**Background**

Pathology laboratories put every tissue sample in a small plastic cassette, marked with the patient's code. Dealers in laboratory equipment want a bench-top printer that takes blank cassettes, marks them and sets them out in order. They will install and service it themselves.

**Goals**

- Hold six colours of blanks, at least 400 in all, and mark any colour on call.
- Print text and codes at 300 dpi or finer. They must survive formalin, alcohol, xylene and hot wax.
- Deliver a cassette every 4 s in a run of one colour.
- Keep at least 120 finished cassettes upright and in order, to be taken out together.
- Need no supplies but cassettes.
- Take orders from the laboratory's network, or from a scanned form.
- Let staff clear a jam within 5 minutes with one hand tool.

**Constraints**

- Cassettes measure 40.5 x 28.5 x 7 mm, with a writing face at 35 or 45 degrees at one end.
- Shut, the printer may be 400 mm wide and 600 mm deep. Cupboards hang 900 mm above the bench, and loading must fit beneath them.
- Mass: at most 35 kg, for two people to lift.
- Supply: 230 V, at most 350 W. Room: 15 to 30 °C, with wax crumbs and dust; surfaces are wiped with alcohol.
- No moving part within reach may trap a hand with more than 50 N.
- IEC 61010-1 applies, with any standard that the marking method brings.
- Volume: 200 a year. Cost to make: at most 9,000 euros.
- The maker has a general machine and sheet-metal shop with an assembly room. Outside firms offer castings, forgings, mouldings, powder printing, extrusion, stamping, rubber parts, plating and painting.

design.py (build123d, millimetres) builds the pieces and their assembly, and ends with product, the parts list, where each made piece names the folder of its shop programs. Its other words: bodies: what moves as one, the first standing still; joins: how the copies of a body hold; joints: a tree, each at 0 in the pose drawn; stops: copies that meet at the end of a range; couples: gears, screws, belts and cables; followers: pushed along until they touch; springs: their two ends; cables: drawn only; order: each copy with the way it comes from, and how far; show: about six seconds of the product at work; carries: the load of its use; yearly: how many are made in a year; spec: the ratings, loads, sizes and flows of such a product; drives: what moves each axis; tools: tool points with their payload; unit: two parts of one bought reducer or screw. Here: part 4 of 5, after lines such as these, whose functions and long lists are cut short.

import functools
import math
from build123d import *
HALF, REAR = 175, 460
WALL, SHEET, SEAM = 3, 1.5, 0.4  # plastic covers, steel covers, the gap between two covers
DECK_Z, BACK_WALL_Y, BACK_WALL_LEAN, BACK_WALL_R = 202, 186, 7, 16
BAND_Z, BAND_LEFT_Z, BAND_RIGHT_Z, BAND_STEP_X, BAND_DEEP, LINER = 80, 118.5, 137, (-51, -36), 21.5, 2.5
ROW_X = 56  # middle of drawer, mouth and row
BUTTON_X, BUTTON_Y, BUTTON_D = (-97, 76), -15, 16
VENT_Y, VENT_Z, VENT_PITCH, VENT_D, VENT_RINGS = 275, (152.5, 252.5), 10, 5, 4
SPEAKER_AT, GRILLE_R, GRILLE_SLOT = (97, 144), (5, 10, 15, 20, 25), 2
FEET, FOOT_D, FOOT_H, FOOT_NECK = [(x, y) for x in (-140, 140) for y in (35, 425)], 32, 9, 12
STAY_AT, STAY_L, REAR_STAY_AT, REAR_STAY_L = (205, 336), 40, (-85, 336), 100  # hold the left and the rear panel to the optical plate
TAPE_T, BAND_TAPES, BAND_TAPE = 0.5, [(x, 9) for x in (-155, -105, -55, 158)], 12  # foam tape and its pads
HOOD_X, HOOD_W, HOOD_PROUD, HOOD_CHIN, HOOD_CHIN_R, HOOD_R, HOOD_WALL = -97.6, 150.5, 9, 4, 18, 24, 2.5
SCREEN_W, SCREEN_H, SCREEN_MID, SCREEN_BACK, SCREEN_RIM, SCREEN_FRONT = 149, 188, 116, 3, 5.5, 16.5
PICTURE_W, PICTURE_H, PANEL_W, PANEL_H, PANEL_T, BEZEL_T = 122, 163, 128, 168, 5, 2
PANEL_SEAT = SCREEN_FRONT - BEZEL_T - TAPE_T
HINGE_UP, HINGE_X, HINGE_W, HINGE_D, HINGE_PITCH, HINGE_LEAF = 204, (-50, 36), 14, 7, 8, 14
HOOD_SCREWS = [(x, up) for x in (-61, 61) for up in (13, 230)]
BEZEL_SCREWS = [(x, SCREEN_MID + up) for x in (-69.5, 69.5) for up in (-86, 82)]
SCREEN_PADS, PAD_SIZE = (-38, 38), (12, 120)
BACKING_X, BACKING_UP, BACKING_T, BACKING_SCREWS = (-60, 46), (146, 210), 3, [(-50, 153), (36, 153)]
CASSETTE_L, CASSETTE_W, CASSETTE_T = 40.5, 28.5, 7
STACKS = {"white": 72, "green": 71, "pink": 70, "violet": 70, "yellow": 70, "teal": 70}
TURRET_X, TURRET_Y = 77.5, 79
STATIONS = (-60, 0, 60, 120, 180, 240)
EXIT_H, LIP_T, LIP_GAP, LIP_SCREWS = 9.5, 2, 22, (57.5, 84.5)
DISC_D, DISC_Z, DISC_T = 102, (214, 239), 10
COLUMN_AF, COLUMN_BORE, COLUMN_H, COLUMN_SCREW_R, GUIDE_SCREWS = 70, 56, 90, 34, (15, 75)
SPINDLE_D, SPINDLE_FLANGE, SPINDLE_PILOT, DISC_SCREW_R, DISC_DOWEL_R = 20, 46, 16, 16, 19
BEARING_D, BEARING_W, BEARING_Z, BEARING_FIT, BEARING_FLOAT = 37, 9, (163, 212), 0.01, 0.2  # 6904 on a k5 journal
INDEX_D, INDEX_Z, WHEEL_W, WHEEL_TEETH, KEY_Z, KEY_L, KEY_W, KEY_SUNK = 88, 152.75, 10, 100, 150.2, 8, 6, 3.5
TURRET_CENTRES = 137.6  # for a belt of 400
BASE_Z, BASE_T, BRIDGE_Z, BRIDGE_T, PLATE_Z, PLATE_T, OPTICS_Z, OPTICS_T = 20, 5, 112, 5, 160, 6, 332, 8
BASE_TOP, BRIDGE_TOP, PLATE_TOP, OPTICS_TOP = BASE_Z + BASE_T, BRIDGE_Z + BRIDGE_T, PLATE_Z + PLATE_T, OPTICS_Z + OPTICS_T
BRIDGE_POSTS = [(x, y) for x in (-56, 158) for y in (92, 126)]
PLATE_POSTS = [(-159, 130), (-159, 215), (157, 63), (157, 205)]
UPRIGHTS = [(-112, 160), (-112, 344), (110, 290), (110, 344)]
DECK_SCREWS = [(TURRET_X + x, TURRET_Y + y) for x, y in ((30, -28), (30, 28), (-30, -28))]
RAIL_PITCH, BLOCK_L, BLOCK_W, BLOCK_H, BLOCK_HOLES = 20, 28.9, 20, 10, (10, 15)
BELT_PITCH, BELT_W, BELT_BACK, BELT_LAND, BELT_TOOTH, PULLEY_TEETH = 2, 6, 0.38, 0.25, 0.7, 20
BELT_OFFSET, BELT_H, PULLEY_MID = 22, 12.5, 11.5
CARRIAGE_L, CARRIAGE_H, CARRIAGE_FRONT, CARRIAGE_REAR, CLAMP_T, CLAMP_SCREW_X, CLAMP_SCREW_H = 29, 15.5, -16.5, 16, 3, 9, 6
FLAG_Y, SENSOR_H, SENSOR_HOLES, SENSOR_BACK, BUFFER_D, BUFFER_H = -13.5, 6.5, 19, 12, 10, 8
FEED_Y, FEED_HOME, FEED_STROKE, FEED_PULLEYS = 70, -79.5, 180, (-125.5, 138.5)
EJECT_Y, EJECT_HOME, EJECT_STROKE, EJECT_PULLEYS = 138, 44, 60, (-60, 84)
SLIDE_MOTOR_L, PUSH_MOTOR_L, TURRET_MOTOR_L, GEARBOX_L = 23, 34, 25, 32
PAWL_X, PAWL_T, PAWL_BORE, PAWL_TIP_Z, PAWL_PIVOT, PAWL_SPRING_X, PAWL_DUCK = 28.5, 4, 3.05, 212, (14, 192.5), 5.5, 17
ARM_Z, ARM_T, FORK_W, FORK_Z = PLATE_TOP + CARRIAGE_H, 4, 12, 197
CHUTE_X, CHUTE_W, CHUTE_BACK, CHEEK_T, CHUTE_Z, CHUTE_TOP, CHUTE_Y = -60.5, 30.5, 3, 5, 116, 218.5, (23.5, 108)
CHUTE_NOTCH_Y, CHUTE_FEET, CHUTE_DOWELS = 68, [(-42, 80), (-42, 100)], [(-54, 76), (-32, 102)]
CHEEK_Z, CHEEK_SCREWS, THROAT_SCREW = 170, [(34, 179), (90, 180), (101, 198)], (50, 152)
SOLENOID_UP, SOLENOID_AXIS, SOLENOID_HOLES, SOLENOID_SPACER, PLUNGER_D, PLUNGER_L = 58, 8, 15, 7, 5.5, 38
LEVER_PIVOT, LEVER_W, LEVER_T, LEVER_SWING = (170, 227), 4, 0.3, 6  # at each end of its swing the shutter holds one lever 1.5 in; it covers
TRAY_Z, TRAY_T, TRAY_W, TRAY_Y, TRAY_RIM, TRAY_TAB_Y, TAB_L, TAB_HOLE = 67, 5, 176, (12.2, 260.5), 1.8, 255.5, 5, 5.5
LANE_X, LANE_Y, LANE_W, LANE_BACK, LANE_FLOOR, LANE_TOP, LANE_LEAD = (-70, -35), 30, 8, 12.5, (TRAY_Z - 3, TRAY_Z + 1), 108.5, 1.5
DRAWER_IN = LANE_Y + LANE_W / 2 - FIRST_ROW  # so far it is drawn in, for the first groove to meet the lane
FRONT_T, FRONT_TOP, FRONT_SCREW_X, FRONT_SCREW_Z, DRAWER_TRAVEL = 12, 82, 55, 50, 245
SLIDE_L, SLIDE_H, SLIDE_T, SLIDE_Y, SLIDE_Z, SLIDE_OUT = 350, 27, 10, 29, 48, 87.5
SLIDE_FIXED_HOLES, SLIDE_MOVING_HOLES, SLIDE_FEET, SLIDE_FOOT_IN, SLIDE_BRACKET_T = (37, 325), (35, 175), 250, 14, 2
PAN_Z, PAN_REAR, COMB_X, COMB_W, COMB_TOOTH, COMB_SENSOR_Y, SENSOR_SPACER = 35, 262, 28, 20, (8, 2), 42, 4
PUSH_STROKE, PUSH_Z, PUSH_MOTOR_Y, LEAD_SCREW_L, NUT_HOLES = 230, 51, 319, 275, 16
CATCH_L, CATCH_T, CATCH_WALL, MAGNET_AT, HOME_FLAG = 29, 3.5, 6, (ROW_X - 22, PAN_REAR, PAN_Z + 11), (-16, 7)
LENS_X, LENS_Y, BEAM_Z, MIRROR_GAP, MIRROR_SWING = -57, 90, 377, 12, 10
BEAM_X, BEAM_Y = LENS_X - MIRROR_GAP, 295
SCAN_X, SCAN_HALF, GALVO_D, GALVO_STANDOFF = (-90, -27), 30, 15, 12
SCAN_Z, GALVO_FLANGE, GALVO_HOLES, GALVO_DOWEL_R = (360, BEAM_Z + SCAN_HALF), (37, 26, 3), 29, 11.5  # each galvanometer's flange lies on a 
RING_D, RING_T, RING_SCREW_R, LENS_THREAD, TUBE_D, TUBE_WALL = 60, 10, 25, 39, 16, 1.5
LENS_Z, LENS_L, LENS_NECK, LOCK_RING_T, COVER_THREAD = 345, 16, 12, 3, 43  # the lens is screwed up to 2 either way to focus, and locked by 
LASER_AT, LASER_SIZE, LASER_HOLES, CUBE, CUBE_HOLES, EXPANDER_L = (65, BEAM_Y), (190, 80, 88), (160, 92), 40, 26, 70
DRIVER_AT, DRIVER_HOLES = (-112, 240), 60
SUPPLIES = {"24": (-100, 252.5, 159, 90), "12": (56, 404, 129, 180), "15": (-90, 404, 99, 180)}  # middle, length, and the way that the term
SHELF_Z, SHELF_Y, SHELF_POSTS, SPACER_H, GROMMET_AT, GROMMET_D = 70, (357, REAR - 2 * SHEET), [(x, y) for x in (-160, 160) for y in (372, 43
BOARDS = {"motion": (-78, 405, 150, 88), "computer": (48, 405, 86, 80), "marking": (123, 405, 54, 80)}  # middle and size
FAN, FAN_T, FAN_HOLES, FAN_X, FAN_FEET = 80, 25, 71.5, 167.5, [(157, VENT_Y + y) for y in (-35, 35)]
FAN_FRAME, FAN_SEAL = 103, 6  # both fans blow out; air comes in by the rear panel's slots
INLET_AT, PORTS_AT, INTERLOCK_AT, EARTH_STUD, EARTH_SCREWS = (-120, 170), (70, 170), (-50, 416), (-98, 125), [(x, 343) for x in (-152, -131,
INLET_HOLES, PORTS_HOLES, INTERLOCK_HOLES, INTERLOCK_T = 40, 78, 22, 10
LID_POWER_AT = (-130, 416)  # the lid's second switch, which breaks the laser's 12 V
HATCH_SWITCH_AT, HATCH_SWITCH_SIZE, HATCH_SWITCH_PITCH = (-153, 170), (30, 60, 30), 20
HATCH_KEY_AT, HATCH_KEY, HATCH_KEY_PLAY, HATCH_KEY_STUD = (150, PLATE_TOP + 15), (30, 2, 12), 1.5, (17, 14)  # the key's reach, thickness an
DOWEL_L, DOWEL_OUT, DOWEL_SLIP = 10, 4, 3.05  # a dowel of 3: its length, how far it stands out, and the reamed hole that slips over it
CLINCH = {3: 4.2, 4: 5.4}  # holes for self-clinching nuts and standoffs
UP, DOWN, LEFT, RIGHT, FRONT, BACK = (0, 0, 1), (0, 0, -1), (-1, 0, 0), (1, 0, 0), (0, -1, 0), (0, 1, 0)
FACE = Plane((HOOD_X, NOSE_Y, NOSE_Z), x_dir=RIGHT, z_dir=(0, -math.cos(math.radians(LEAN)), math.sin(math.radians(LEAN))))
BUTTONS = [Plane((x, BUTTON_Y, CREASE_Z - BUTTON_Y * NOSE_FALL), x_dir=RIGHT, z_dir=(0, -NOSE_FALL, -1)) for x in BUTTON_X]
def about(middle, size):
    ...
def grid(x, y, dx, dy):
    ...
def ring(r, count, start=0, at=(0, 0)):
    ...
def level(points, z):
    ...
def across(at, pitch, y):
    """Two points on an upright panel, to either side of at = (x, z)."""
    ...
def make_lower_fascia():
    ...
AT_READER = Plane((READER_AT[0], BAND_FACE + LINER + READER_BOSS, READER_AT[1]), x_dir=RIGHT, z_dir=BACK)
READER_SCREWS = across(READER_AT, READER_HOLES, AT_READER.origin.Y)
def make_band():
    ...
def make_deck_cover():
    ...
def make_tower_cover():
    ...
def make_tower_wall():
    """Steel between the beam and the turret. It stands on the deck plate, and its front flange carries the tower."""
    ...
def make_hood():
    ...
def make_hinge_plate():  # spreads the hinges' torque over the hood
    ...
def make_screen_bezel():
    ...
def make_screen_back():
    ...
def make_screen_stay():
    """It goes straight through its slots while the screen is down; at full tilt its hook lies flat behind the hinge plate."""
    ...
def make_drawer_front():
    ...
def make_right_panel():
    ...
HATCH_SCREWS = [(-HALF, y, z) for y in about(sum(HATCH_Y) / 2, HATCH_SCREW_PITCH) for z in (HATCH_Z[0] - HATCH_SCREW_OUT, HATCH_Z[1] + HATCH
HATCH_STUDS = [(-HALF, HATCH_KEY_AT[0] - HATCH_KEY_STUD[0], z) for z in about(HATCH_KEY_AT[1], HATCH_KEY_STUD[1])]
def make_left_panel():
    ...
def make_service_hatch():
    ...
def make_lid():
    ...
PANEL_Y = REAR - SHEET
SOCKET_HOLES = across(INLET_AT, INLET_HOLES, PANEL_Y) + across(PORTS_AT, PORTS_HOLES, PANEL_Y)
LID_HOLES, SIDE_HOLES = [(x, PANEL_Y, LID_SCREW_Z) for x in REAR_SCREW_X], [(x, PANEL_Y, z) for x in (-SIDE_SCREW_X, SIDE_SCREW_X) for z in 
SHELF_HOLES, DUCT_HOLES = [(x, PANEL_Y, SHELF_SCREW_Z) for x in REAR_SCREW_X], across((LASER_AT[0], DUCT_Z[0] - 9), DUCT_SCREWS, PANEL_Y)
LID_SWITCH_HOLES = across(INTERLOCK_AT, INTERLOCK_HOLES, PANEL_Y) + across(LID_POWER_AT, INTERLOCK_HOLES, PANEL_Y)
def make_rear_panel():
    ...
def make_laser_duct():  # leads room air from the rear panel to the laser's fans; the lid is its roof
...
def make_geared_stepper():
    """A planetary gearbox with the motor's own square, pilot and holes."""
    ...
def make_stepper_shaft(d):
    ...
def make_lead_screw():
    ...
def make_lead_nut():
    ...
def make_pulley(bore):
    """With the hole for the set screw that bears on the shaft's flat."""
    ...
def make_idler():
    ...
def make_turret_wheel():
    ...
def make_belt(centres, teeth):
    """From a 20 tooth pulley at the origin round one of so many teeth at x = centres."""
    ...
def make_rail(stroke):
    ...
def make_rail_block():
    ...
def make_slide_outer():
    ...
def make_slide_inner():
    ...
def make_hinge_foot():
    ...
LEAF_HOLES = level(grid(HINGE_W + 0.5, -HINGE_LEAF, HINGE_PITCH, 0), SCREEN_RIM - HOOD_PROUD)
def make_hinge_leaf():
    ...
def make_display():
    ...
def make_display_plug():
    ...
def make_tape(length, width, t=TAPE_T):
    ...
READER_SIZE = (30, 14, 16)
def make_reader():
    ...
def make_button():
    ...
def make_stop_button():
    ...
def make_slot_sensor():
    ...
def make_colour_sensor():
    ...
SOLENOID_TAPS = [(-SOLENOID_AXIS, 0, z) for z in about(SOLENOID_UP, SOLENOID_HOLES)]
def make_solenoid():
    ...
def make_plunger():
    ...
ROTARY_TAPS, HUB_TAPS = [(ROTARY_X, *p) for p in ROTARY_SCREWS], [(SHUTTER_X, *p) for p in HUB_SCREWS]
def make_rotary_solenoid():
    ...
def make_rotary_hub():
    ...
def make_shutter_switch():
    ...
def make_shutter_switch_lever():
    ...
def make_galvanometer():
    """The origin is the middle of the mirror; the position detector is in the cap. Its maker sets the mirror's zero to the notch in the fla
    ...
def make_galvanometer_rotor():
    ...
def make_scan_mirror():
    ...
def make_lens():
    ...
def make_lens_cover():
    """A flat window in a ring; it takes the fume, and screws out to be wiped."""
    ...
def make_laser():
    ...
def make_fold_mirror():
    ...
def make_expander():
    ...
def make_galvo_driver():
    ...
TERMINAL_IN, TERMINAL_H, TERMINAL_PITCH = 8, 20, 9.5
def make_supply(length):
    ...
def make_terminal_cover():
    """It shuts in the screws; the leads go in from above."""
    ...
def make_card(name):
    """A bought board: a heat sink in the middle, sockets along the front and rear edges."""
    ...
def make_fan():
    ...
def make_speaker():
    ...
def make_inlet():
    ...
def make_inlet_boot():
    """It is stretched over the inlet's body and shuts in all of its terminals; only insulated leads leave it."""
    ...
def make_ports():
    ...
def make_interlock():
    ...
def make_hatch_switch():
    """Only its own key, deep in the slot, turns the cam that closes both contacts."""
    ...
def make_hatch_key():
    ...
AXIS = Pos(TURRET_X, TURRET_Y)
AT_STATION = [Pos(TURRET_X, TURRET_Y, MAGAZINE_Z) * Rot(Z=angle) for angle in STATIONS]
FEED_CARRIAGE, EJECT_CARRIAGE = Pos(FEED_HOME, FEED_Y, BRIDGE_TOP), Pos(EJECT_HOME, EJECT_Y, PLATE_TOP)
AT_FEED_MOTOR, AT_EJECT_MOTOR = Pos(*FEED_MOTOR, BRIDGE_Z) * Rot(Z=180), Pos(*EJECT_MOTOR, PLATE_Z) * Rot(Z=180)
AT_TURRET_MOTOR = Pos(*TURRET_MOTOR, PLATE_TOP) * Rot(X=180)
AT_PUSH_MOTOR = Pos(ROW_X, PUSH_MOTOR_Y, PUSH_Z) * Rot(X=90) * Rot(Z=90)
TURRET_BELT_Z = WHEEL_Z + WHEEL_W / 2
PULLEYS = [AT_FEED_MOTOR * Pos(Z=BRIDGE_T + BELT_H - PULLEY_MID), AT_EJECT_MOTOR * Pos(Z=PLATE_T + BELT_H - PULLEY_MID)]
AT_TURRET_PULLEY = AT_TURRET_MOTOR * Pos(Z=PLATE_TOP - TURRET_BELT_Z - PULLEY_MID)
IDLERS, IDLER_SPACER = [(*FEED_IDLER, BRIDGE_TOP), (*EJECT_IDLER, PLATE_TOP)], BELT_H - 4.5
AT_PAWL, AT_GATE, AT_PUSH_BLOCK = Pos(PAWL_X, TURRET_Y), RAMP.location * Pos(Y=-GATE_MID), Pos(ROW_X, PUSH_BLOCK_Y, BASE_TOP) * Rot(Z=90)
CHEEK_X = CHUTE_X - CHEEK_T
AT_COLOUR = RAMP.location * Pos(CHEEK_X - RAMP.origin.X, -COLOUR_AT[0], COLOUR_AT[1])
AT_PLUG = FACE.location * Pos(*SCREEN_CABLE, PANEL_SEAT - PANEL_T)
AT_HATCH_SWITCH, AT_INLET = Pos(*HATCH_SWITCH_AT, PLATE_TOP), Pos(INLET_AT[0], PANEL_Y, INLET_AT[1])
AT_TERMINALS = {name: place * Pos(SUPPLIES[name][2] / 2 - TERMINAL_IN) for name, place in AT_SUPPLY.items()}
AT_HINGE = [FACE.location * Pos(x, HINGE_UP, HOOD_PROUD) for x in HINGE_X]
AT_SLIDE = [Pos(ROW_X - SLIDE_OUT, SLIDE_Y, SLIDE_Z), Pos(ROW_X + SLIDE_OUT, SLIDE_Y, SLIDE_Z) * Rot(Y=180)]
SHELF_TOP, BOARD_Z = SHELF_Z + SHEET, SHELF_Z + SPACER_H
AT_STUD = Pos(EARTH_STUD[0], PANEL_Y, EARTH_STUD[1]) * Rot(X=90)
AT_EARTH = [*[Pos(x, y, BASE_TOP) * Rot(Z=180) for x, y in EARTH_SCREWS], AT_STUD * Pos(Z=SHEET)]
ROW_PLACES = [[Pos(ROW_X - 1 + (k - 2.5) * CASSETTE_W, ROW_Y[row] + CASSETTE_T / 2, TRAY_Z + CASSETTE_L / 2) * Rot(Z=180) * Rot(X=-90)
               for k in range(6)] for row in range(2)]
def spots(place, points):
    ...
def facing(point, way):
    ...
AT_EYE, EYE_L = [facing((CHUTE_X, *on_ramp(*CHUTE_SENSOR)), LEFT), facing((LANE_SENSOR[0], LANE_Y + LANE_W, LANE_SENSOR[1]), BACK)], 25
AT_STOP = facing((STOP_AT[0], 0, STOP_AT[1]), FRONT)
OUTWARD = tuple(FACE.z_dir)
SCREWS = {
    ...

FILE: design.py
    "Duct screw": ("ISO7380 M3x6", DUCT_HOLES, FRONT),
    "Rear panel screw": ("ISO7380 M3x6", SHELF_HOLES, FRONT),
    "Rear stay screw": ("ISO7380 M4x8", across(REAR_STAY_AT, 0, PANEL_Y)[:1], FRONT),
    "Panel rear screw": ("ISO7380 M3x6", spots(Pos(Y=SHEET), SIDE_HOLES), FRONT),
    "Stay screw": ("ISO7380 M4x8", [(-HALF, *STAY_AT)], RIGHT),
    "Hatch screw": ("ISO7380 M3x6", spots(Pos(-SHEET), HATCH_SCREWS), RIGHT),
    "Lid screw": ("ISO7380 M3x6", spots(Pos(Y=SHEET), LID_HOLES), FRONT),
}
GUIDE_PLACES = [Pos(TURRET_X, TURRET_Y, DISC_Z[1]) * Rot(Z=angle) for angle in STATIONS]

# Brass inserts: the cover, their mouths, and the way they are pressed in
INSERTS = {"Band insert": ("Band-1", READER_SCREWS, FRONT),
           "Hood insert": ("Hood-1", spots(FACE.location, level(HOOD_SCREWS, 0)), OUTWARD),
           "Bezel insert": ("Screen bezel-1", spots(FACE.location, level(BEZEL_SCREWS, SCREEN_RIM)), OUTWARD),
           "Drawer insert": ("Drawer front-1", [(x, FRONT_T, FRONT_SCREW_Z) for x in about(ROW_X, 2 * FRONT_SCREW_X)], FRONT)}

# Self-clinching nuts: their thread, the sheet, their seats on it, and the way they are pressed in
NUTS = {"Rear panel nut": (3, "Rear panel-1", spots(Pos(Y=-SHEET), SOCKET_HOLES + LID_HOLES + SIDE_HOLES), BACK),
        "Shelf nut": (3, "Board shelf-1", spots(Pos(Y=-2 * SHEET), SHELF_HOLES), BACK), "Duct nut": (3, "Laser duct-1", spots(Pos(Y=-2 * SHEET), DUCT_HOLES), BACK),
        "Hatch nut": (3, "Left panel-1", spots(Pos(SHEET), HATCH_SCREWS), LEFT),
        "Fan nut": (3, "Fan bracket-1", spots(Pos(SHEET), FAN_SCREWS), LEFT), "Fan bracket nut": (3, "Fan bracket-1", level(FAN_FEET, BASE_TOP + SHEET), DOWN),
        "Left bracket nut": (4, "Slide bracket-1", level(SLIDE_FOOT_HOLES[:2], BASE_TOP + SLIDE_BRACKET_T), DOWN),
        "Right bracket nut": (4, "Slide bracket-2", level(SLIDE_FOOT_HOLES[2:], BASE_TOP + SLIDE_BRACKET_T), DOWN)}
FASTENERS = {name: entry[-2:] for name, entry in (SCREWS | INSERTS | NUTS).items()}

# Foam is drawn as it is squeezed, by 30%: a frame that keeps the fans from drawing their own air, and pads behind the display
SEAL_GAP, SEAL_H = HALF - 2 * SHEET - FAN_X, VENT_Z[1] - VENT_Z[0] + FAN_FRAME
AT_SEAL = Pos(FAN_X + SHEET, VENT_Y, sum(VENT_Z) / 2) * Rot(Y=90)

READER_LEAD = spots(AT_READER.location, [(8, 0, READER_SIZE[2])])[0]

# Wire saddles: what they stick on, where, the way they stand and the way the leads run
SADDLES = [("Base plate-1", (88, 290, BASE_TOP), UP, BACK), ("Board shelf-1", (-24, SUPPLIES["12"][1] + 2.5 * TERMINAL_PITCH, SHELF_Z), DOWN, RIGHT),
           *[("Rear panel-1", (x, PANEL_Y - SHEET, z), FRONT, UP) for x, z in ((-41.5, 200), (-41.5, 270), (LID_POWER_AT[0], 360))],
           *[("Deck plate-1", (x, y, PLATE_Z), DOWN, BACK) for x, y in ((-98, 130), (-98, 215), (18, 95), (18, 215))],
           *[("Deck plate-1", (x, y, PLATE_TOP), UP, BACK) for x, y in ((-94, 130), (-94, 215), (HATCH_SWITCH_AT[0], 232))], *[("Deck plate-1", (x, 177, PLATE_TOP), UP, RIGHT) for x in (-20, 70)],
           *[("Optical plate-1", (HOOD_X, y, OPTICS_Z), DOWN, BACK) for y in (185, 290)], ("Optical plate-1", (-20, 321, OPTICS_Z), DOWN, RIGHT),
           *[("Bridge-1", (READER_LEAD[0], y, BRIDGE_Z), DOWN, BACK) for y in (84, 126)]]


def placed(shape, places):
    return [place * shape for place in places]


def standing(shape, points):
    return [Pos(*point) * shape for point in points]


def screws(name):
    size, points, way = SCREWS[name]
    return placed(make_screw(size), [facing(point, -Vector(way)) for point in points])


def inserts(name):
    _, points, way = INSERTS[name]
    return placed(make_insert(), [facing(point, -Vector(way)) for point in points])


def nuts(name):
    d, _, points, way = NUTS[name]
    return placed(make_clinch_nut(d), [facing(point, -Vector(way)) for point in points])


if __name__ == "__main__":
    in_bore = [place * Pos(BORE_MID) for place in AT_STATION]
    assembly = Compound(children=[
        Pos(Z=BASE_Z) * make_base_plate(),  # Base plate-1
        *standing(make_foot(), FEET),  # Foot
        *standing(make_nut(8, 13, 6.8), level(FEET, BASE_Z - 6.8)),  # Foot nut
        *standing(Rot(Z=90) * make_bridge_post(), level(BRIDGE_POSTS, BASE_TOP)),  # Bridge post
        *standing(Rot(Z=90) * make_plate_post(), level(PLATE_POSTS, BASE_TOP)),  # Plate post
        *standing(Rot(Z=90) * make_upright(), level(UPRIGHTS, BASE_TOP)),  # Upright
        Pos(Z=BRIDGE_Z) * make_bridge(),  # Bridge-1
        Pos(Z=PLATE_Z) * make_deck_plate(),  # Deck plate-1
        Pos(Z=OPTICS_Z) * make_optical_plate(),  # Optical plate-1
        Pos() * make_lower_fascia(),  # Lower fascia-1
        Pos() * make_band(),  # Band-1
        *standing(make_tape(BAND_TAPE, BAND_TAPE), level(BAND_TAPES, BAND_Z)),  # Band tape
        AT_READER.location * make_reader(),  # Barcode reader-1
        Pos() * make_deck_cover(),  # Deck cover-1
        Pos() * make_tower_cover(),  # Tower cover-1
        Pos() * make_tower_wall(),  # Tower wall-1
        Pos() * make_hood(),  # Hood-1
        FACE.location * Pos(Z=-BACKING_T) * make_hinge_plate(),  # Hinge plate-1
        *standing(make_standoff(3, 5.5, DECK_Z - WALL - PLATE_TOP, 5), level(DECK_SCREWS, PLATE_TOP)),  # Deck standoff
        Pos() * make_right_panel(),  # Right panel-1
        Pos() * make_left_panel(),  # Left panel-1
        Pos() * make_service_hatch(),  # Service hatch-1
        *placed(make_pin(4, 10), [facing(p, RIGHT) for p in spots(Pos(-SHEET), HATCH_STUDS)]),  # Hatch stud
        Pos(-HALF, *HATCH_KEY_AT) * make_hatch_key(),  # Hatch key-1
        *placed(make_nut(4, 7, 5), [facing(p, RIGHT) for p in spots(Pos(HATCH_KEY[1]), HATCH_STUDS)]),  # Hatch key nut
        AT_HATCH_SWITCH * make_hatch_switch(),  # Hatch interlock switch-1
        facing((SHEET + STAY_L - HALF, *STAY_AT), LEFT) * make_standoff(4, 7, STAY_L, 6),  # Panel stay-1
        Pos() * make_rear_panel(),  # Rear panel-1
        facing(across(REAR_STAY_AT, 0, PANEL_Y - SHEET - REAR_STAY_L)[0], BACK) * make_standoff(4, 7, REAR_STAY_L, 6),  # Rear stay-1
        Pos() * make_laser_duct(),  # Laser duct-1
        Pos() * make_lid(),  # Lid-1
        *placed(make_button(), [button.location for button in BUTTONS]),  # Button
        AT_STOP * make_stop_button(),  # Stop button-1
        *placed(make_nut(BUTTON_D, 19, 3), [button.offset(-WALL - 3).location for button in BUTTONS] + [AT_STOP * Pos(Z=-WALL - 3)]),  # Button nut
        FACE.location * make_screen_bezel(),  # Screen bezel-1
        FACE.location * make_screen_back(),  # Screen back-1
        FACE.location * make_display(),  # Touch display-1
        *placed(make_tape(3, PICTURE_H), [FACE.location * Pos(x, SCREEN_MID, PANEL_SEAT) for x in about(0, PANEL_W - 3)]),  # Display tape
        *placed(make_tape(*PAD_SIZE, PANEL_SEAT - PANEL_T - SCREEN_RIM), [FACE.location * Pos(x, SCREEN_MID, SCREEN_RIM) for x in SCREEN_PADS]),  # Display pad
        AT_PLUG * make_display_plug(),  # Display plug-1
        FACE.location * make_screen_stay(),  # Screen stay-1
        *placed(make_hinge_foot(), AT_HINGE),  # Hinge foot
        *placed(make_hinge_leaf(), AT_HINGE),  # Hinge leaf
        AXIS * make_spindle_housing(),  # Spindle housing-1
        *standing(make_sleeve(BEARING_D, 28.6, BEARING_W), [(TURRET_X, TURRET_Y, z) for z in BEARING_Z]),  # Bearing outer ring
        *standing(make_sleeve(28.5, SPINDLE_D, BEARING_W), [(TURRET_X, TURRET_Y, z) for z in BEARING_Z]),  # Bearing inner ring
        AXIS * make_spindle(),  # Spindle-1
        AXIS * Pos(Z=INDEX_Z + SHEET) * make_spindle_spacer(),  # Spindle spacer-1
        AXIS * Pos(Z=BEARING_Z[0] + BEARING_W) * make_bearing_spacer(),  # Bearing spacer-1
        AXIS * Pos(SPINDLE_D / 2 - KEY_SUNK, 0, KEY_Z) * make_key(),  # Spindle key-1
        AXIS * Pos(Z=INDEX_Z) * make_index_disc(),  # Index disc-1
        AXIS * Pos(Z=WHEEL_Z) * make_turret_wheel(),  # Turret wheel-1
        AXIS * Pos(Z=WHEEL_Z - 6) * make_lock_nut(),  # Lock nut-1
        AXIS * Pos(*DISC_DOWEL[0], DISC_UNDER + DOWEL_OUT - DOWEL_L) * make_pin(3, DOWEL_L),  # Disc dowel-1
        AXIS * make_turret_disc(),  # Turret disc-1
        AXIS * Pos(*COLUMN_DOWEL[0], DISC_Z[1] + DOWEL_OUT - DOWEL_L) * make_pin(3, DOWEL_L),  # Column dowel-1
        AXIS * Pos(Z=DISC_Z[1]) * Rot(Z=30) * make_turret_column(),  # Turret column-1
        AXIS * Pos(Z=DISC_Z[1] + COLUMN_H) * make_column_cap(),  # Column cap-1
        *placed(make_magazine_guide(), GUIDE_PLACES),  # Magazine guide
        *placed(make_screw("ISO4762 M4x16"), [place * facing((GUIDE_SEAT, 0, z), RIGHT) for place in GUIDE_PLACES for z in GUIDE_SCREWS]),  # Guide screw
        *placed(make_magazine(), AT_STATION),  # Magazine
        *placed(make_magazine_lip(), [place * Pos(Z=-LIP_T / 2) * Rot(X=turn) for place in AT_STATION for turn in (0, 180)]),  # Magazine lip
        in_bore[0] * make_stack(STACKS["white"]),  # White stack-1
        in_bore[1] * make_stack(STACKS["green"]),  # Green stack-1
        in_bore[2] * make_stack(STACKS["pink"]),  # Pink stack-1
        in_bore[3] * make_stack(STACKS["violet"]),  # Violet stack-1
        in_bore[4] * make_cassette(),  # Yellow cassette-1
        in_bore[4] * Pos(Z=CASSETTE_T + 0.05) * make_stack(STACKS["yellow"]),  # Yellow stack-1
        in_bore[5] * make_stack(STACKS["teal"]),  # Teal stack-1
        AT_TURRET_MOTOR * make_geared_stepper(),  # Turret motor-1
        AT_TURRET_MOTOR * make_stepper_shaft(8),  # Turret motor shaft-1
        AT_TURRET_PULLEY * make_pulley(8),  # Turret pulley-1
        AT_TURRET_PULLEY * facing((7.5, 0, 3.5), RIGHT) * make_screw("ISO4026 M3x4"),  # Turret pulley set screw-1
        Pos(*TURRET_MOTOR, TURRET_BELT_Z) * Rot(Z=-90) * make_belt(TURRET_CENTRES, WHEEL_TEETH),  # Turret belt-1
        *placed(make_stepper(SLIDE_MOTOR_L, 5), [AT_FEED_MOTOR, AT_EJECT_MOTOR]),  # Slide motor
        *placed(make_stepper_shaft(5), [AT_FEED_MOTOR, AT_EJECT_MOTOR]),  # Slide motor shaft
        *placed(make_pulley(5), PULLEYS),  # Motor pulley
        *placed(make_screw("ISO4026 M3x5"), [place * facing((7, 0, 3.5), RIGHT) for place in PULLEYS]),  # Pulley set screw
        *standing(make_sleeve(10, 5.2, IDLER_SPACER), IDLERS),  # Idler spacer
        *standing(Pos(Z=IDLER_SPACER) * make_sleeve(8, 5.1, 9), IDLERS),  # Idler hub
        *standing(Pos(Z=IDLER_SPACER) * make_idler(), IDLERS),  # Idler pulley
        Pos(*FEED_MOTOR, BRIDGE_TOP + BELT_H) * make_belt(FEED_IDLER[0] - FEED_MOTOR[0], PULLEY_TEETH),  # Feed belt-1
        Pos(*EJECT_MOTOR, PLATE_TOP + BELT_H) * make_belt(EJECT_IDLER[0] - EJECT_MOTOR[0], PULLEY_TEETH),  # Ejector belt-1
        Pos(*FEED_RAIL[:2], BRIDGE_TOP) * make_rail(FEED_STROKE),  # Feed rail-1
        Pos(*EJECT_RAIL[:2], PLATE_TOP) * make_rail(EJECT_STROKE),  # Ejector rail-1
        FEED_CARRIAGE * make_rail_block(),  # Feed rail block-1
        EJECT_CARRIAGE * make_rail_block(),  # Ejector rail block-1
        *placed(make_belt_carriage(), [FEED_CARRIAGE, EJECT_CARRIAGE]),  # Belt carriage
        *placed(make_belt_clamp(), [FEED_CARRIAGE, EJECT_CARRIAGE]),  # Belt clamp
        *placed(make_pin(3, 20), [FEED_CARRIAGE * facing((7.5 - CARRIAGE_L / 2, FLAG_Y, SENSOR_H), LEFT), EJECT_CARRIAGE * facing((CARRIAGE_L / 2 - 7.5, FLAG_Y, SENSOR_H), RIGHT)]),  # Flag pin
        *standing(make_buffer(), level(buffers(*FEED_RAIL), BRIDGE_TOP) + level(buffers(*EJECT_RAIL), PLATE_TOP) + level(PUSH_BUFFERS, BASE_TOP)),  # Buffer
        *placed(make_slot_sensor(), SENSORS.values()),  # Slot sensor
        *standing(make_sleeve(6, 3.2, SENSOR_SPACER), level(sensor_holes(SENSORS["drawer"]), BASE_TOP)),  # Sensor spacer
        FEED_CARRIAGE * Pos(CARRIAGE_L / 2) * make_paddle(),  # Paddle-1
        AT_PAWL * make_ejector_arm(),  # Ejector arm-1
        AT_PAWL * make_pawl(),  # Pawl-1
        AT_PAWL * facing((PAWL_PIVOT[0], -FORK_W / 2, PAWL_PIVOT[1]), BACK) * make_pin(3, FORK_W),  # Pawl pin-1
        AT_PAWL * Pos(PAWL_SPRING_X, 0, SPRING_Z) * make_pawl_spring(),  # Pawl spring-1
        Pos(CHUTE_X) * make_chute(),  # Chute-1
        Pos(CHEEK_X) * make_chute_cheek(),  # Chute cheek-1
        *standing(make_pin(3, 10), level(CHUTE_DOWELS, PLATE_TOP - 5)),  # Chute dowel
        Pos(CHEEK_X) * make_throat_cover(),  # Throat cover-1
        facing((CHEEK_X, *THROAT_SCREW), LEFT) * make_thumb_screw(10, 5),  # Throat thumb screw-1
        AT_GATE * make_gate_blade(),  # Gate blade-1
        AT_GATE * facing((0, -3, GATE_PIN_UP), BACK) * make_pin(2, 6),  # Gate cross pin-1
        AT_GATE * make_solenoid(),  # Gate solenoid-1
        AT_GATE * make_plunger(),  # Gate plunger-1
        *placed(make_sleeve(6, 3.2, SOLENOID_SPACER), [facing((CHUTE_X, y, z), RIGHT) for y, z in SOLENOID_SCREWS]),  # Solenoid spacer
        Pos() * make_shutter_bracket(),  # Shutter bracket-1
        Pos() * make_rotary_solenoid(),  # Shutter solenoid-1
        Pos() * make_rotary_hub(),  # Shutter hub-1
        Pos() * make_shutter(),  # Shutter-1
        *placed(make_shutter_switch(), AT_SWITCH),  # Shutter switch
        *placed(make_shutter_switch_lever(), [AT_SWITCH[0], AT_SWITCH[1] * turned_about((0, *LEVER_PIVOT), X=LEVER_SWING)]),  # Shutter switch lever
        *placed(Pos(Z=0.3) * make_pin(6, EYE_L), AT_EYE),  # Reflective sensor
        *placed(make_nut(6, 10, 5.2), [AT_EYE[0] * Pos(Z=CHEEK_T), AT_EYE[1] * Pos(Z=LANE_BACK)]),  # Sensor nut
        Pos(Y=LANE_Y) * make_lane(),  # Lane-1
        Pos(Y=LANE_Y) * make_lane_plate(),  # Lane plate-1
        AT_PUSH_RAIL * make_rail(PUSH_STROKE),  # Pusher rail-1
        AT_PUSH_BLOCK * make_rail_block(),  # Pusher rail block-1
        Pos() * make_pusher_bracket(),  # Pusher bracket-1
        AT_PUSH_MOTOR * make_stepper(PUSH_MOTOR_L, 8),  # Pusher motor-1
        AT_PUSH_MOTOR * make_lead_screw(),  # Lead screw-1
        Pos(ROW_X, PAN_REAR + CATCH_WALL, PUSH_Z) * Rot(X=-90) * make_lead_nut(),  # Lead nut-1
        Pos() * make_drawer_front(),  # Drawer front-1
        Pos(ROW_X, 0, PAN_Z) * make_drawer_pan(),  # Drawer pan-1
        Pos(ROW_X, 0, TRAY_Z) * make_collector(),  # Collector-1
        *placed(make_cassette(), ROW_PLACES[0]),  # White cassette
        *placed(make_cassette(), ROW_PLACES[1]),  # Teal cassette
        *placed(make_slide_outer(), AT_SLIDE),  # Slide outer rail
        *placed(Pos(Y=-DRAWER_IN) * make_slide_inner(), AT_SLIDE),  # Slide inner rail
        *placed(make_slide_bracket(), [Pos(ROW_X, SLIDE_MID, BASE_TOP) * Rot(Z=turn) * Pos(-SLIDE_OUT) for turn in (0, 180)]),  # Slide bracket
        Pos() * make_catch_block(),  # Catch block-1
        facing(Vector(MAGNET_AT) + (0, 0.2, 0), BACK) * make_pin(8, 3),  # Magnet-1
        Pos() * make_scan_block(),  # Scan block-1
        *placed(Pos(0, GALVO_DOWEL_R, SCAN_HALF + GALVO_FLANGE[2] - DOWEL_L) * make_pin(3, DOWEL_L), AT_GALVO),  # Galvanometer dowel
        *placed(make_galvanometer(), AT_GALVO),  # Galvanometer
        *placed(make_galvanometer_rotor(), [place * Rot(Z=-45) for place in AT_GALVO]),  # Galvanometer rotor
        *placed(make_scan_mirror(), [place * Rot(Z=-45) for place in AT_GALVO]),  # Scan mirror
        Pos(LENS_X, LENS_Y, SCAN_Z[0] - RING_T) * make_lens_ring(),  # Lens ring-1
        Pos(LENS_X, LENS_Y, LENS_Z) * make_lens(),  # Lens-1
        Pos(LENS_X, LENS_Y, SCAN_Z[0] - RING_T - LOCK_RING_T) * make_sleeve(LENS_THREAD + 7, LENS_THREAD, LOCK_RING_T),  # Lens lock ring-1
        Pos(LENS_X, LENS_Y, LENS_Z - LENS_L) * make_lens_cover(),  # Lens cover glass-1
        Pos(Y=FOCUS_Y) * make_focus_bracket(),  # Focus bracket-1
        facing((BEAM_X, FOCUS_Y - 3.5, BEAM_Z), BACK) * make_beam_tube(),  # Beam tube-1
        facing((BEAM_X, BEAM_Y - CUBE / 2, BEAM_Z), FRONT) * make_expander(),  # Beam expander-1
        Pos(BEAM_X, BEAM_Y, OPTICS_TOP) * make_fold_mirror(),  # Fold mirror-1
        Pos(*LASER_AT, OPTICS_TOP) * make_laser(),  # Laser-1
        Pos(*DRIVER_AT, OPTICS_TOP) * make_galvo_driver(),  # Galvanometer driver-1
        Pos() * make_marking_shield(),  # Marking shield-1

        AT_COLOUR * make_colour_sensor(),  # Colour sensor-1
        AT_SUPPLY["24"] * make_supply(SUPPLIES["24"][2]),  # Motor supply-1
        AT_TERMINALS["24"] * make_terminal_cover(),  # Motor terminal cover-1
        AT_SUPPLY["12"] * make_supply(SUPPLIES["12"][2]),  # Laser supply-1
        AT_TERMINALS["12"] * make_terminal_cover(),  # Laser terminal cover-1
        AT_SUPPLY["15"] * make_supply(SUPPLIES["15"][2]),  # Scanner supply-1
        AT_TERMINALS["15"] * make_terminal_cover(),  # Scanner terminal cover-1
        *placed(make_earth_tag(), AT_EARTH),  # Earth tag
        *placed(Pos(Z=0.8) * make_sleeve(8, 4.3, 0.8), AT_EARTH),  # Earth lock washer
        AT_STUD * make_pin(4, 10),  # Earth stud-1
        AT_EARTH[-1] * Pos(Z=1.6) * make_nut(4, 7, 3.2),  # Earth nut-1
        *standing(make_standoff(4, 7, SHELF_Z - BASE_TOP, 4.5), level(SHELF_POSTS, BASE_TOP)),  # Shelf standoff
        Pos(Z=SHELF_Z) * make_board_shelf(),  # Board shelf-1
        Pos(*GROMMET_AT, SHELF_Z) * make_grommet(),  # Grommet-1
        *standing(make_sleeve(CLINCH[3], 3, SPACER_H), level(BOARD_HOLES, SHELF_Z)),  # Board standoff
        Pos(*BOARDS["motion"][:2], BOARD_Z) * make_motion_board(),  # Motion board-1
        Pos(*BOARDS["computer"][:2], BOARD_Z) * make_card("computer"),  # Computer-1
        Pos(*BOARDS["marking"][:2], BOARD_Z) * make_card("marking"),  # Marking card-1
        Pos() * make_fan_bracket(),  # Fan bracket-1
        *placed(make_fan(), [Pos(FAN_X, VENT_Y, z) * Rot(Y=-90) for z in VENT_Z]),  # Fan
        *placed(make_tape(SEAL_H, FAN_SEAL, SEAL_GAP), [AT_SEAL * Pos(Y=y) for y in about(0, FAN_FRAME - FAN_SEAL)]),  # Long fan seal
        *placed(make_tape(FAN_SEAL, FAN_FRAME - 2 * FAN_SEAL, SEAL_GAP), [AT_SEAL * Pos(x) for x in about(0, SEAL_H - FAN_SEAL)]),  # Short fan seal
        facing((HALF - SHEET, *SPEAKER_AT), LEFT) * make_speaker(),  # Speaker-1
        AT_INLET * make_inlet(),  # Mains inlet-1
        AT_INLET * make_inlet_boot(),  # Inlet boot-1
        Pos(PORTS_AT[0], PANEL_Y, PORTS_AT[1]) * make_ports(),  # Port panel-1
        Pos(INTERLOCK_AT[0], PANEL_Y - SHEET, INTERLOCK_AT[1]) * make_interlock(),  # Lid interlock switch-1
        Pos(LID_POWER_AT[0], PANEL_Y - SHEET, LID_POWER_AT[1]) * make_interlock(),  # Lid power switch-1
        *placed(make_nut(3, 5.5, 4), [facing(p, FRONT) for p in spots(Pos(Y=-SHEET - INTERLOCK_T), LID_SWITCH_HOLES)]),  # Interlock nut
        *placed(make_saddle(), [Plane(at, x_dir=run, z_dir=up).location for _, at, up, run in SADDLES]),  # Wire saddle
        *screws("Base post screw"),  # Base post screw
        *screws("Bridge screw"),  # Bridge screw
        *screws("Deck plate screw"),  # Deck plate screw
        *screws("Optical plate screw"),  # Optical plate screw
        *screws("Earth screw"),  # Earth screw
        *screws("Supply screw"),  # Supply screw
        *screws("Shelf screw"),  # Shelf screw
        *screws("Board screw"),  # Board screw
        *screws("Fan screw"),  # Fan screw
        *screws("Fan bracket screw"),  # Fan bracket screw
        *screws("Drawer front screw"),  # Drawer front screw
        *screws("Left pan screw with thread lock"),  # Left pan screw with thread lock
        *screws("Right pan screw with thread lock"),  # Right pan screw with thread lock
        *screws("Left slide screw"),  # Left slide screw
        *screws("Right slide screw"),  # Right slide screw
        *screws("Slide bracket screw"),  # Slide bracket screw
        *screws("Catch screw"),  # Catch screw
        *screws("Pusher rail screw"),  # Pusher rail screw
        *screws("Drawer sensor screw"),  # Drawer sensor screw
        *screws("Lane plate screw"),  # Lane plate screw
        *screws("Lane screw"),  # Lane screw
        *screws("Feed rail screw"),  # Feed rail screw
        *screws("Feed motor screw"),  # Feed motor screw
        *screws("Feed carriage screw"),  # Feed carriage screw
        *screws("Feed clamp screw"),  # Feed clamp screw
        *screws("Paddle screw"),  # Paddle screw
        *screws("Feed idler screw"),  # Feed idler screw
        *screws("Feed sensor screw"),  # Feed sensor screw
        *screws("Pusher sensor screw"),  # Pusher sensor screw
        *screws("Pusher motor screw"),  # Pusher motor screw
        *screws("Lead nut screw"),  # Lead nut screw
        *screws("Pusher bracket screw"),  # Pusher bracket screw
        *screws("Ejector rail screw"),  # Ejector rail screw
        *screws("Ejector motor screw"),  # Ejector motor screw
        *screws("Ejector arm screw"),  # Ejector arm screw
        *screws("Ejector clamp screw"),  # Ejector clamp screw
        *screws("Ejector idler screw"),  # Ejector idler screw
        *screws("Ejector sensor screw"),  # Ejector sensor screw
        *screws("Turret sensor screw"),  # Turret sensor screw
        *screws("Turret motor screw"),  # Turret motor screw
        *screws("Housing screw"),  # Housing screw
        *screws("Disc screw"),  # Disc screw
        *screws("Column screw"),  # Column screw
        *screws("Lip screw"),  # Lip screw
        *screws("Cheek screw"),  # Cheek screw
        *screws("Chute screw"),  # Chute screw
        *screws("Solenoid screw with thread lock"),  # Solenoid screw with thread lock
        *screws("Shutter screw"),  # Shutter screw
        *screws("Shutter solenoid screw with thread lock"),  # Shutter solenoid screw with thread lock
        *screws("Shutter switch screw"),  # Shutter switch screw
        *screws("Shutter bracket screw"),  # Shutter bracket screw
        *screws("Hatch switch screw"),  # Hatch switch screw
        *screws("Lens ring screw"),  # Lens ring screw
        *screws("First galvanometer screw"),  # First galvanometer screw
        *screws("Second galvanometer screw"),  # Second galvanometer screw
        *screws("Focus screw"),  # Focus screw
        *screws("Focus bracket screw"),  # Focus bracket screw
        *screws("Fold mirror screw"),  # Fold mirror screw
        *screws("Driver screw"),  # Driver screw
        *screws("Laser screw"),  # Laser screw
        *screws("Shield screw"),  # Shield screw
        *screws("Colour sensor screw"),  # Colour sensor screw
        *screws("Fascia screw"),  # Fascia screw
        *screws("Reader screw"),  # Reader screw
        *screws("Deck cover screw"),  # Deck cover screw
        *screws("Tower wall screw"),  # Tower wall screw
        *screws("Left hood screw"),  # Left hood screw
        *screws("Right hood screw"),  # Right hood screw
        *screws("Hinge plate screw"),  # Hinge plate screw
        *screws("Hinge foot screw"),  # Hinge foot screw
        *screws("Hinge leaf screw with thread lock"),  # Hinge leaf screw with thread lock
        *screws("Bezel screw"),  # Bezel screw
        *screws("Screen stay screw"),  # Screen stay screw
        *screws("Socket screw"),  # Socket screw
        *screws("Interlock screw"),  # Interlock screw
        *screws("Duct screw"),  # Duct screw
        *screws("Rear panel screw"),  # Rear panel screw
        *screws("Rear stay screw"),  # Rear stay screw
        *screws("Panel rear screw"),  # Panel rear screw
        *screws("Stay screw"),  # Stay screw
        *screws("Hatch screw"),  # Hatch screw
        *screws("Lid screw"),  # Lid screw
        *inserts("Band insert"),  # Band insert
        *inserts("Hood insert"),  # Hood insert
        *inserts("Bezel insert"),  # Bezel insert
        *inserts("Drawer insert"),  # Drawer insert
        *nuts("Rear panel nut"),  # Rear panel nut
        *nuts("Shelf nut"),  # Shelf nut
        *nuts("Duct nut"),  # Duct nut
        *nuts("Hatch nut"),  # Hatch nut
        *nuts("Fan nut"),  # Fan nut
        *nuts("Fan bracket nut"),  # Fan bracket nut
        *nuts("Left bracket nut"),  # Left bracket nut
        *nuts("Right bracket nut"),  # Right bracket nut
    ])


# ---- The product

def copies(name, count=None, first=1):
    count = count or len(FASTENERS[name][0])
    return [f"{name}-{k}" for k in range(first, first + count)]


def put(names, way=UP, travel=60):
    """One step of the order: a copy or a list of copies, and the side they come from."""
    return {"put": [names] if isinstance(names, str) else names, "from": list(way), "travel": travel}


def fasten(*names):
    return [put(copies(name), -Vector(FASTENERS[name][1]), 35) for name in names]


def saddles(piece):
    return [put(f"Wire saddle-{k + 1}", up, 20) for k, (on, _, up, _) in enumerate(SADDLES) if on == piece]


def group(name, first, *steps):
    return {"group": name, "steps": [{"put": [first] if isinstance(first, str) else first}, *steps]}


def made(name, material, finish, **more):
    return {name: {"folder": name.lower().replace(" ", "_"), "material": material, "finish": finish, **more}}


def bought(name, what, finish="aluminium", grams=None, material=None, tapped=None, **more):
    return {name: {"bought": what, "finish": finish, **{k: v for k, v in (("grams", grams), ("material", material), ("threads", tapped)) if v}, **more}}


def rail(name, k, home):
    """Steps that fit one rail and its two buffers; k numbers the rails, and home is the end where the block stands."""
    rail_screws = copies(f"{name} rail screw")[::-sum(home)]
    return [put([f"{name} rail-1", f"{name} rail block-1"]), put(rail_screws[2:]), {**put(rail_screws[:2]), "aside": {f"{name} rail block-1": list(-50 * Vector(home))}},
            put(copies("Buffer", 2, 2 * k - 1))]


def belt_slide(name, k, home):
    """Steps that build one belt slide on its plate."""
    return [*rail(name, k, home), put([f"Slide motor-{k}", f"Slide motor shaft-{k}"], DOWN), *fasten(f"{name} motor screw"), put(f"Motor pulley-{k}"), put(f"Pulley set screw-{k}", LEFT, 12),
            put(f"Idler spacer-{k}"), put([f"Idler hub-{k}", f"Idler pulley-{k}"]), *fasten(f"{name} idler screw"),
            put(f"Belt carriage-{k}"), put(f"Flag pin-{k}", home, 25), {"put": [f"{name} belt-1"], "in_place": "wound"}, put(f"Belt clamp-{k}"), *fasten(f"{name} clamp screw")]


ALUMINIUM, ACETAL, STEEL, STAINLESS = "aluminium 6061-T6", "acetal (POM)", "steel DC01", "stainless steel 304"
WHITE, GREY, BLACK = "#f1f2f4 paint", "#38393c paint", "black anodised aluminium"
COLOURS = {"white": "#e9eaee", "green": "#86d42e", "pink": "#f08080", "violet": "#a682ea", "yellow": "#ecd95a", "teal": "#3fc9bd"}
MOTOR_THREADS = threads(3, 4.5, level(motor_holes(0, 0), 0), DOWN)
TURRET_STEPPER, SLIDE_STEPPER = [f"stepper motor NEMA 17 with plug socket, {size}" for size in ("42 x 25, 0.7 A, 0.14 N m, with planetary gearbox 5 to 1, shaft 8", "42 x 23, 1 A, 0.17 N m")]
SCREW_STEPPER, BEARING = f"lead screw stepper motor 17 x 34, Tr8 x 8, {LEAD_SCREW_L} long, 0.26 N m", "ball bearing 6904-2RS, 20 x 37 x 9"
SOLENOID, GALVO = "pull solenoid 24 V, 5 W, frame 30 x 16 x 15, stroke 10, slotted plunger, spring return", "galvanometer scanner motor 15 V, notched flange, slotted shaft 3, with optical position encoder"
HINGE, SLIDE, IDLER = "torque hinge, flag type, 0.8 N m", "ball-bearing drawer slide 27 x 350, travel 245, 12 kg", "idler pulley GT2, 20 teeth, on ball bearings, bore 5"
RAILS = {name: f"profile rail and carriage miniature 9, standard, {rail_length(stroke)} long, 1.86 kN" for name, stroke in (("Feed", FEED_STROKE), ("Ejector", EJECT_STROKE), ("Pusher", PUSH_STROKE))}
ROTARY = "rotary solenoid 24 V, 4 W, 30 x 16, 35 degrees, 0.02 N m, spring return"
LEVER_SWITCH = "subminiature microswitch 30 V 0.1 A, with hinge lever, 0.2 N"
SUPPLY_RATINGS = {"Motor": ("24", "24 V 150 W", 480), "Laser": ("12", "12 V 100 W", 340), "Scanner": ("15", "plus and minus 15 V 50 W", 280)}
CASSETTE = "tissue cassette 40.5 x 28.5 x 7, 45 degree face"

# The four large covers are moulded; the small ones are sintered, since moulds would not pay
PIECES = [
    *[made(name, "ABS V0", "#f1f2f4 plastic") for name in ("Lower fascia", "Deck cover", "Tower cover")], made("Hood", "ABS V0", "#38393c plastic"), made("Band", "PA12", GREY),
    made("Screen bezel", "PA12", "#1c1c1f paint"), made("Drawer front", "PA12", WHITE), made("Catch block", "PA12", "grey plastic"),
    *[made(name, STEEL, WHITE) for name in ("Right panel", "Left panel", "Service hatch", "Rear panel", "Lid", "Tower wall")],
    *[made(name, STEEL, "zinc steel") for name in ("Board shelf", "Fan bracket", "Drawer pan", "Slide bracket", "Pusher bracket", "Shutter bracket", "Focus bracket", "Hinge plate", "Screen stay")],
    *[made(name, ALUMINIUM, "aluminium") for name in ("Base plate", "Bridge", "Deck plate", "Bridge post", "Plate post", "Upright", "Spindle housing", "Turret disc",
                                                    "Belt carriage", "Belt clamp", "Ejector arm")],
    *[made(name, ALUMINIUM, BLACK) for name in ("Optical plate", "Turret column", "Chute", "Chute cheek", "Throat cover", "Scan block", "Beam tube")],
    made("Lens ring", ALUMINIUM, BLACK, threads=[thread(LENS_THREAD, (0, 0, 0), (0, 0, RING_T), pitch=1)]),
    *[made(name, "aluminium 5052-H32", BLACK) for name in ("Marking shield", "Shutter")], made("Laser duct", "aluminium 5052-H32", "aluminium"),
    made("Screen back", "aluminium 5052-H32", GREY), made("Magazine", "aluminium 6063-T6", "#e6e7ea anodised aluminium"),
    made("Spindle", "stainless steel 303", "stainless steel", threads=[thread(SPINDLE_D, (0, 0, SPINDLE_END), (0, 0, SPINDLE_RELIEF[0]), True, 1)]),
    *[made(name, "stainless steel 303", "stainless steel") for name in ("Spindle spacer", "Bearing spacer")],
    *[made(name, STAINLESS, "stainless steel") for name in ("Magazine lip", "Index disc", "Gate blade", "Paddle", "Pawl", "Lane plate", "Pawl spring")],
    *[made(name, ACETAL, "white plastic") for name in ("Magazine guide", "Column cap", "Lane", "Collector")],
    made("Motion board", "FR4", "green plastic"),
    bought("Foot", "levelling foot 32, M8 stud", "#3a3a3c plastic", 35, "steel", [thread(8, (0, 0, 12), (0, 0, BASE_TOP - 0.5), True)]),
    {"Foot nut": {"bought": "ISO4032 M8"}}, {"Sensor nut": {"bought": "ISO4032 M6"}}, {"Guide screw": {"bought": "ISO4762 M4x16"}}, {"Pulley set screw": {"bought": "ISO4026 M3x5"}}, {"Magnet": {"bought": "MAGNET 8x3"}},
    {"Board standoff": {"bought": "STANDOFF M3x10"}}, {"Earth stud": {"bought": "STUD M4x10"}}, {"Earth nut": {"bought": "ISO4032 M4"}}, {"Interlock nut": {"bought": "ISO10511 M3"}},
    {"Flag pin": {"bought": "ISO2338 3x20"}}, {"Chute dowel": {"bought": "ISO2338 3x10"}}, {"Pawl pin": {"bought": "ISO2338 3x12"}}, {"Gate cross pin": {"bought": "ISO2338 2x6"}},
    {"Turret pulley set screw": {"bought": "ISO4026 M3x4"}}, {"Hatch stud": {"bought": "STUD M4x10"}}, {"Hatch key nut": {"bought": "ISO10511 M4"}},
    {name: {"bought": "ISO2338 3x10"} for name in ("Disc dowel", "Column dowel", "Galvanometer dowel")},
    bought("Throat thumb screw", "knurled thumb screw M3 x 10, with collar, head 12 x 7.5", "stainless steel", 3.7, "stainless steel", [thread(3, (0, 0, 0), (0, 0, -10), True)]),
    bought("Sensor spacer", "spacer sleeve 6 x 3.2 x 4", "aluminium", 0.2, "aluminium"), bought("Solenoid spacer", "spacer sleeve 6 x 3.2 x 7", "aluminium", 0.4, "aluminium"),
    bought("Display plug", "USB-C plug, moulded on its lead", "black plastic", 4, "PVC"),
    bought("Button", "panel push button 16, momentary, 24 V 2 A", "#2490dc plastic", 9, "aluminium", [thread(BUTTON_D, (0, 0, 0), (0, 0, -14), True, 1)]),
    bought("Button nut", "panel nut M16 x 1", "steel", 2, "brass", [thread(BUTTON_D, (0, 0, 0), (0, 0, 3), pitch=1)]),
    bought("Stop button", "latching stop button 16, red mushroom head 28, turned to release, positive-break contact 24 V 1 A", "#d0202a plastic", 14, "PA6",
           [thread(BUTTON_D, (0, 0, 0), (0, 0, -14), True, 1)]),
    bought("Touch display", "8 inch touch display, 768 x 1024, 5 V 3 W", "#2c4396 plastic", 230, "glass"),
    *[bought(name, f"double-sided foam tape 0.5 thick, {size}", "black foam", 0.1, "foam") for name, size in (("Display tape", "3 x 163"), ("Band tape", "12 x 12"))],
    *[bought(name, f"self-adhesive foam strip {size}", "black foam", 0.7, "foam")
      for name, size in (("Display pad", "12 x 120, 5 thick"), ("Long fan seal", "6 x 203, 6.4 thick"), ("Short fan seal", "6 x 91, 6.4 thick"))],
    bought("Wire saddle", "self-adhesive wire saddle, nylon, opening 12 x 15", "white plastic", 0.6, "PA6"),
    bought("Grommet", "push-in rubber grommet for a 12 mm hole, bore 8, 1.5 mm panel", "black rubber", 1, "rubber", flexible=True),
    bought("Barcode reader", "2D barcode reader module with window, USB, 5 V 1 W", "#38393c plastic", 15, "ABS"),
    bought("Hinge foot", HINGE, "blackened steel", 6, "zinc", threads(3, 5, level(grid(0, 0, HINGE_PITCH, 0), HOOD_WALL - HOOD_PROUD), UP)),
    bought("Hinge leaf", HINGE, "blackened steel", 9, "zinc", threads(3, 3, LEAF_HOLES, UP)),
    bought("Bearing outer ring", BEARING, "ground steel", 22, "bearing steel"), bought("Bearing inner ring", BEARING, "ground steel", 15, "bearing steel"),
    bought("Spindle key", "parallel key DIN 6885 B 6 x 6 x 8", "steel", 2.3, "steel"),
    bought("Lock nut", "lock nut KM4, M20 x 1, with locking insert", "steel", 19, "steel", [thread(SPINDLE_D, (0, 0, 0), (0, 0, 6), pitch=1)]),
    bought("Turret wheel", "timing pulley GT2, 100 teeth, 6 mm belt, bore 20, keyway", "aluminium", 75, "aluminium"),
    bought("Motor pulley", "timing pulley GT2, 20 teeth, 6 mm belt, bore 5", "aluminium", 6, "aluminium", [thread(3, (2.5, 0, 3.5), (8, 0, 3.5))]),
    bought("Turret pulley", "timing pulley GT2, 20 teeth, 6 mm belt, bore 8", "aluminium", 4.5, "aluminium", [thread(3, (4, 0, 3.5), (8, 0, 3.5))]),
    bought("Idler pulley", IDLER, "aluminium", 3, "aluminium"), bought("Idler hub", IDLER, "steel", 2, "steel"), bought("Idler spacer", "spacer sleeve 10 x 5.2 x 8", "aluminium", 1.2, "aluminium"),
    *[bought(f"{name} belt", f"timing belt GT2, 2 mm pitch, 6 wide, {form}, {length} long", "black rubber", length / 140, "rubber", flexible=True)
      for name, form, length in (("Turret", "endless", 400), ("Feed", "open", 568), ("Ejector", "open", 328))],
    bought("Turret motor", TURRET_STEPPER, "black paint", 400, "steel", MOTOR_THREADS), bought("Turret motor shaft", TURRET_STEPPER, "ground steel", 12, "steel"),
    bought("Slide motor", SLIDE_STEPPER, "black paint", 136, "steel", MOTOR_THREADS), bought("Slide motor shaft", SLIDE_STEPPER, "ground steel", 4, "steel"),
    bought("Pusher motor", SCREW_STEPPER, "black paint", 214, "steel", MOTOR_THREADS),
    bought("Lead screw", SCREW_STEPPER, "steel", 92, "stainless steel", [thread(8, (0, 0, 3), (0, 0, LEAD_SCREW_L), True, 2)]),
    bought("Lead nut", SCREW_STEPPER, "brass", 14, "brass", [thread(8, (0, 0, -1.5), (0, 0, 13.5), pitch=2), *threads(3, 3.5, level(ring(NUT_HOLES / 2, 4), 0), UP)]),
    bought("Feed rail", RAILS["Feed"], "ground steel", 79, "bearing steel"), bought("Ejector rail", RAILS["Ejector"], "ground steel", 33, "bearing steel"),
    bought("Pusher rail", RAILS["Pusher"], "ground steel", 98, "bearing steel"),
    *[bought(f"{name} rail block", RAILS[name], "ground steel", 16, "bearing steel", threads(3, 3, level(BLOCK_SCREWS, BLOCK_H), DOWN)) for name in RAILS],
    bought("Buffer", "rubber buffer 10 x 8, stud M4 x 5", "black rubber", 2, "rubber", [thread(4, (0, 0, 0), (0, 0, -5), True)]),
    bought("Gate solenoid", SOLENOID, "zinc steel", 26, "steel", threads(3, 2.6, SOLENOID_TAPS, RIGHT)), bought("Gate plunger", SOLENOID, "steel", 7, "steel"),
    bought("Shutter solenoid", ROTARY, "zinc steel", 62, "steel", threads(3, 5, ROTARY_TAPS, LEFT)), bought("Shutter hub", ROTARY, "steel", 13, "steel", threads(3, 5, HUB_TAPS, LEFT)),
    bought("Shutter switch", LEVER_SWITCH, "black plastic", 1.8, "PBT"), bought("Shutter switch lever", LEVER_SWITCH, "stainless steel", 0.2, "stainless steel"),
    bought("Slot sensor", "optical slot sensor, home switch, 5 to 24 V, NPN", "black plastic", 3, "PBT"),
    bought("Reflective sensor", "reflective optical sensor M6, range 8, 5 to 24 V, NPN", "steel", 6, "stainless steel", [thread(6, (0, 0, 0), (0, 0, EYE_L - 5), True)]),
    bought("Colour sensor", "colour sensor 3.3 V, I2C, with white lamp", "black plastic", 6, "ABS"),
    bought("Slide outer rail", SLIDE, "zinc steel", 104, "steel", threads(4, 4, [(0, y, 0) for y in SLIDE_FIXED_HOLES], RIGHT)),
    bought("Slide inner rail", SLIDE, "zinc steel", 78, "steel", threads(4, 5, [(SLIDE_T, y, 0) for y in SLIDE_MOVING_HOLES], LEFT)),
    bought("Galvanometer", GALVO, "steel", 58, "steel"), bought("Galvanometer rotor", GALVO, "ground steel", 2, "steel"),
    bought("Scan mirror", "scan mirror for a 5 mm beam, coated for 355 nm", "chrome", 0.2, "fused silica"),
    bought("Lens", "flat-field lens 355 nm, 130 working distance, M39 x 1", BLACK, 100, "aluminium",
           [thread(LENS_THREAD, (0, 0, 0), (0, 0, LENS_NECK), True, 1), thread(COVER_THREAD, (0, 0, -LENS_L), (0, 0, 3 - LENS_L), pitch=0.75)]),
    bought("Lens lock ring", "knurled lock ring M39 x 1, 3 thick", BLACK, 4, "aluminium", [thread(LENS_THREAD, (0, 0, 0), (0, 0, LOCK_RING_T), pitch=1)]),
    bought("Lens cover glass", "protective window 355 nm in a ring, M43 x 0.75", "clear", 9, "fused silica", [thread(COVER_THREAD, (0, 0, 0), (0, 0, 2.4), True, 0.75)]),
    bought("Beam expander", "beam expander 355 nm, 5 times, M22 x 0.75", BLACK, 90, "aluminium", [thread(22, (0, 0, 0), (0, 0, -6), True, 0.75)]),
    bought("Fold mirror", "adjustable 45 degree mirror mount with 355 nm mirror", BLACK, 170, "aluminium", threads(4, 10, level(grid(0, 0, CUBE_HOLES, 0), 0), UP)
           + [thread(22, (0, -CUBE / 2, BEAM_Z - OPTICS_TOP), (0, 8 - CUBE / 2, BEAM_Z - OPTICS_TOP), pitch=0.75)]),
    bought("Laser", "air-cooled ultraviolet laser 355 nm with its own three fans, 1 W light, 12 V 80 W", "aluminium", 2500, "aluminium"),
    bought("Galvanometer driver", "two-axis galvanometer driver, 15 V 30 W", "#2a5fb0 paint", 150, "aluminium", threads(4, 6, level(grid(0, 0, 0, DRIVER_HOLES), 0), UP)),
    *[piece for name, (key, rating, grams) in SUPPLY_RATINGS.items() for what in [f"enclosed power supply 90 to 264 V in, {rating}, with terminal cover"]
      for piece in (bought(f"{name} supply", what, "aluminium", grams, "aluminium", threads(3, 4, level(supply_holes(SUPPLIES[key][2]), 0), UP)),
                    bought(f"{name} terminal cover", what, "clear", 6, "PC"))],
    bought("Earth lock washer", "toothed lock washer DIN 6798 A 4.3", "zinc steel", 0.2, "spring steel"),
    bought("Earth tag", "ring terminal M4, angled, 1.5 mm2", "brass", 1, "copper"),
    bought("Shelf standoff", "hexagon standoff M4 x 45, male and female", "brass", 14, "brass", [thread(4, (0, 0, 0), (0, 0, -4.5), True), *threads(4, 8, [(0, 0, SHELF_Z - BASE_TOP)], DOWN)]),
    bought("Panel stay", "hexagon standoff M4 x 40, male and female", "brass", 13, "brass", [thread(4, (0, 0, 0), (0, 0, -6), True), *threads(4, 8, [(0, 0, STAY_L)], DOWN)]),
    bought("Rear stay", "hexagon standoff M4 x 100, male and female", "brass", 34, "brass", [thread(4, (0, 0, 0), (0, 0, -6), True), *threads(4, 8, [(0, 0, REAR_STAY_L)], DOWN)]),
    bought("Deck standoff", "hexagon standoff M3 x 33, male and female", "brass", 6, "brass",
           [thread(3, (0, 0, 0), (0, 0, -5), True), *threads(3, 6, [(0, 0, DECK_Z - WALL - PLATE_TOP)], DOWN)]),
    bought("Computer", "single-board computer 24 V 15 W", "green plastic", 110, "FR4"), bought("Marking card", "laser marking control card, USB, 5 V 3 W", "green plastic", 55, "FR4"),
    bought("Fan", "fan 80 x 25, 24 V 2 W", "black plastic", 80, "PBT"), bought("Speaker", "speaker 50, 8 ohm 2 W, with adhesive gasket", "black plastic", 35, "steel"),
    bought("Mains inlet", "IEC appliance inlet C14 with switch, fuse T4A and filter, 250 V 10 A", "black plastic", 45, "PA6"),
    bought("Inlet boot", "insulating boot for an IEC inlet 27 x 47, UL 94 V-0", "black rubber", 14, "rubber", flexible=True),
    bought("Port panel", "panel coupler for USB 2.0, USB 3.0 and RJ45", "black plastic", 30, "ABS"),
    bought("Lid interlock switch", "microswitch 30 V 1 A, plunger with 3 of overtravel", "black plastic", 7, "PBT"),
    bought("Lid power switch", "microswitch 30 V 10 A, plunger with 3 of overtravel", "black plastic", 7, "PBT"),
    bought("Hatch interlock switch", "tongue-operated safety switch 30 x 30 x 60, two positive-break contacts, 30 V 10 A", "black plastic", 75, "PA6"),
    bought("Hatch key", "coded tongue actuator, angled, 30 long", "stainless steel", 14, "stainless steel"),
    *[bought(f"{colour.capitalize()} stack", f"taped stack of {count} tissue cassettes", f"{COLOURS[colour]} plastic", 2.3 * count, "acetal", prop=True) for colour, count in STACKS.items()],
    *[bought(f"{colour.capitalize()} cassette", CASSETTE, f"{COLOURS[colour]} plastic", 2.3, "acetal", prop=True) for colour in ("white", "teal", "yellow")],
    {name: {"bought": size} for name, (size, _, _) in SCREWS.items()}, {name: {"bought": "INSERT M3x4"} for name in INSERTS}, {name: {"bought": f"CLINCH M{entry[0]}"} for name, entry in NUTS.items()},
]
STACK_COPIES = [f"{colour.capitalize()} stack-1" for colour in STACKS]
MAGAZINES = [f"magazine {k + 1}" for k in range(len(STATIONS))]
ROW_COPIES = copies("White cassette", 6) + copies("Teal cassette", 6)
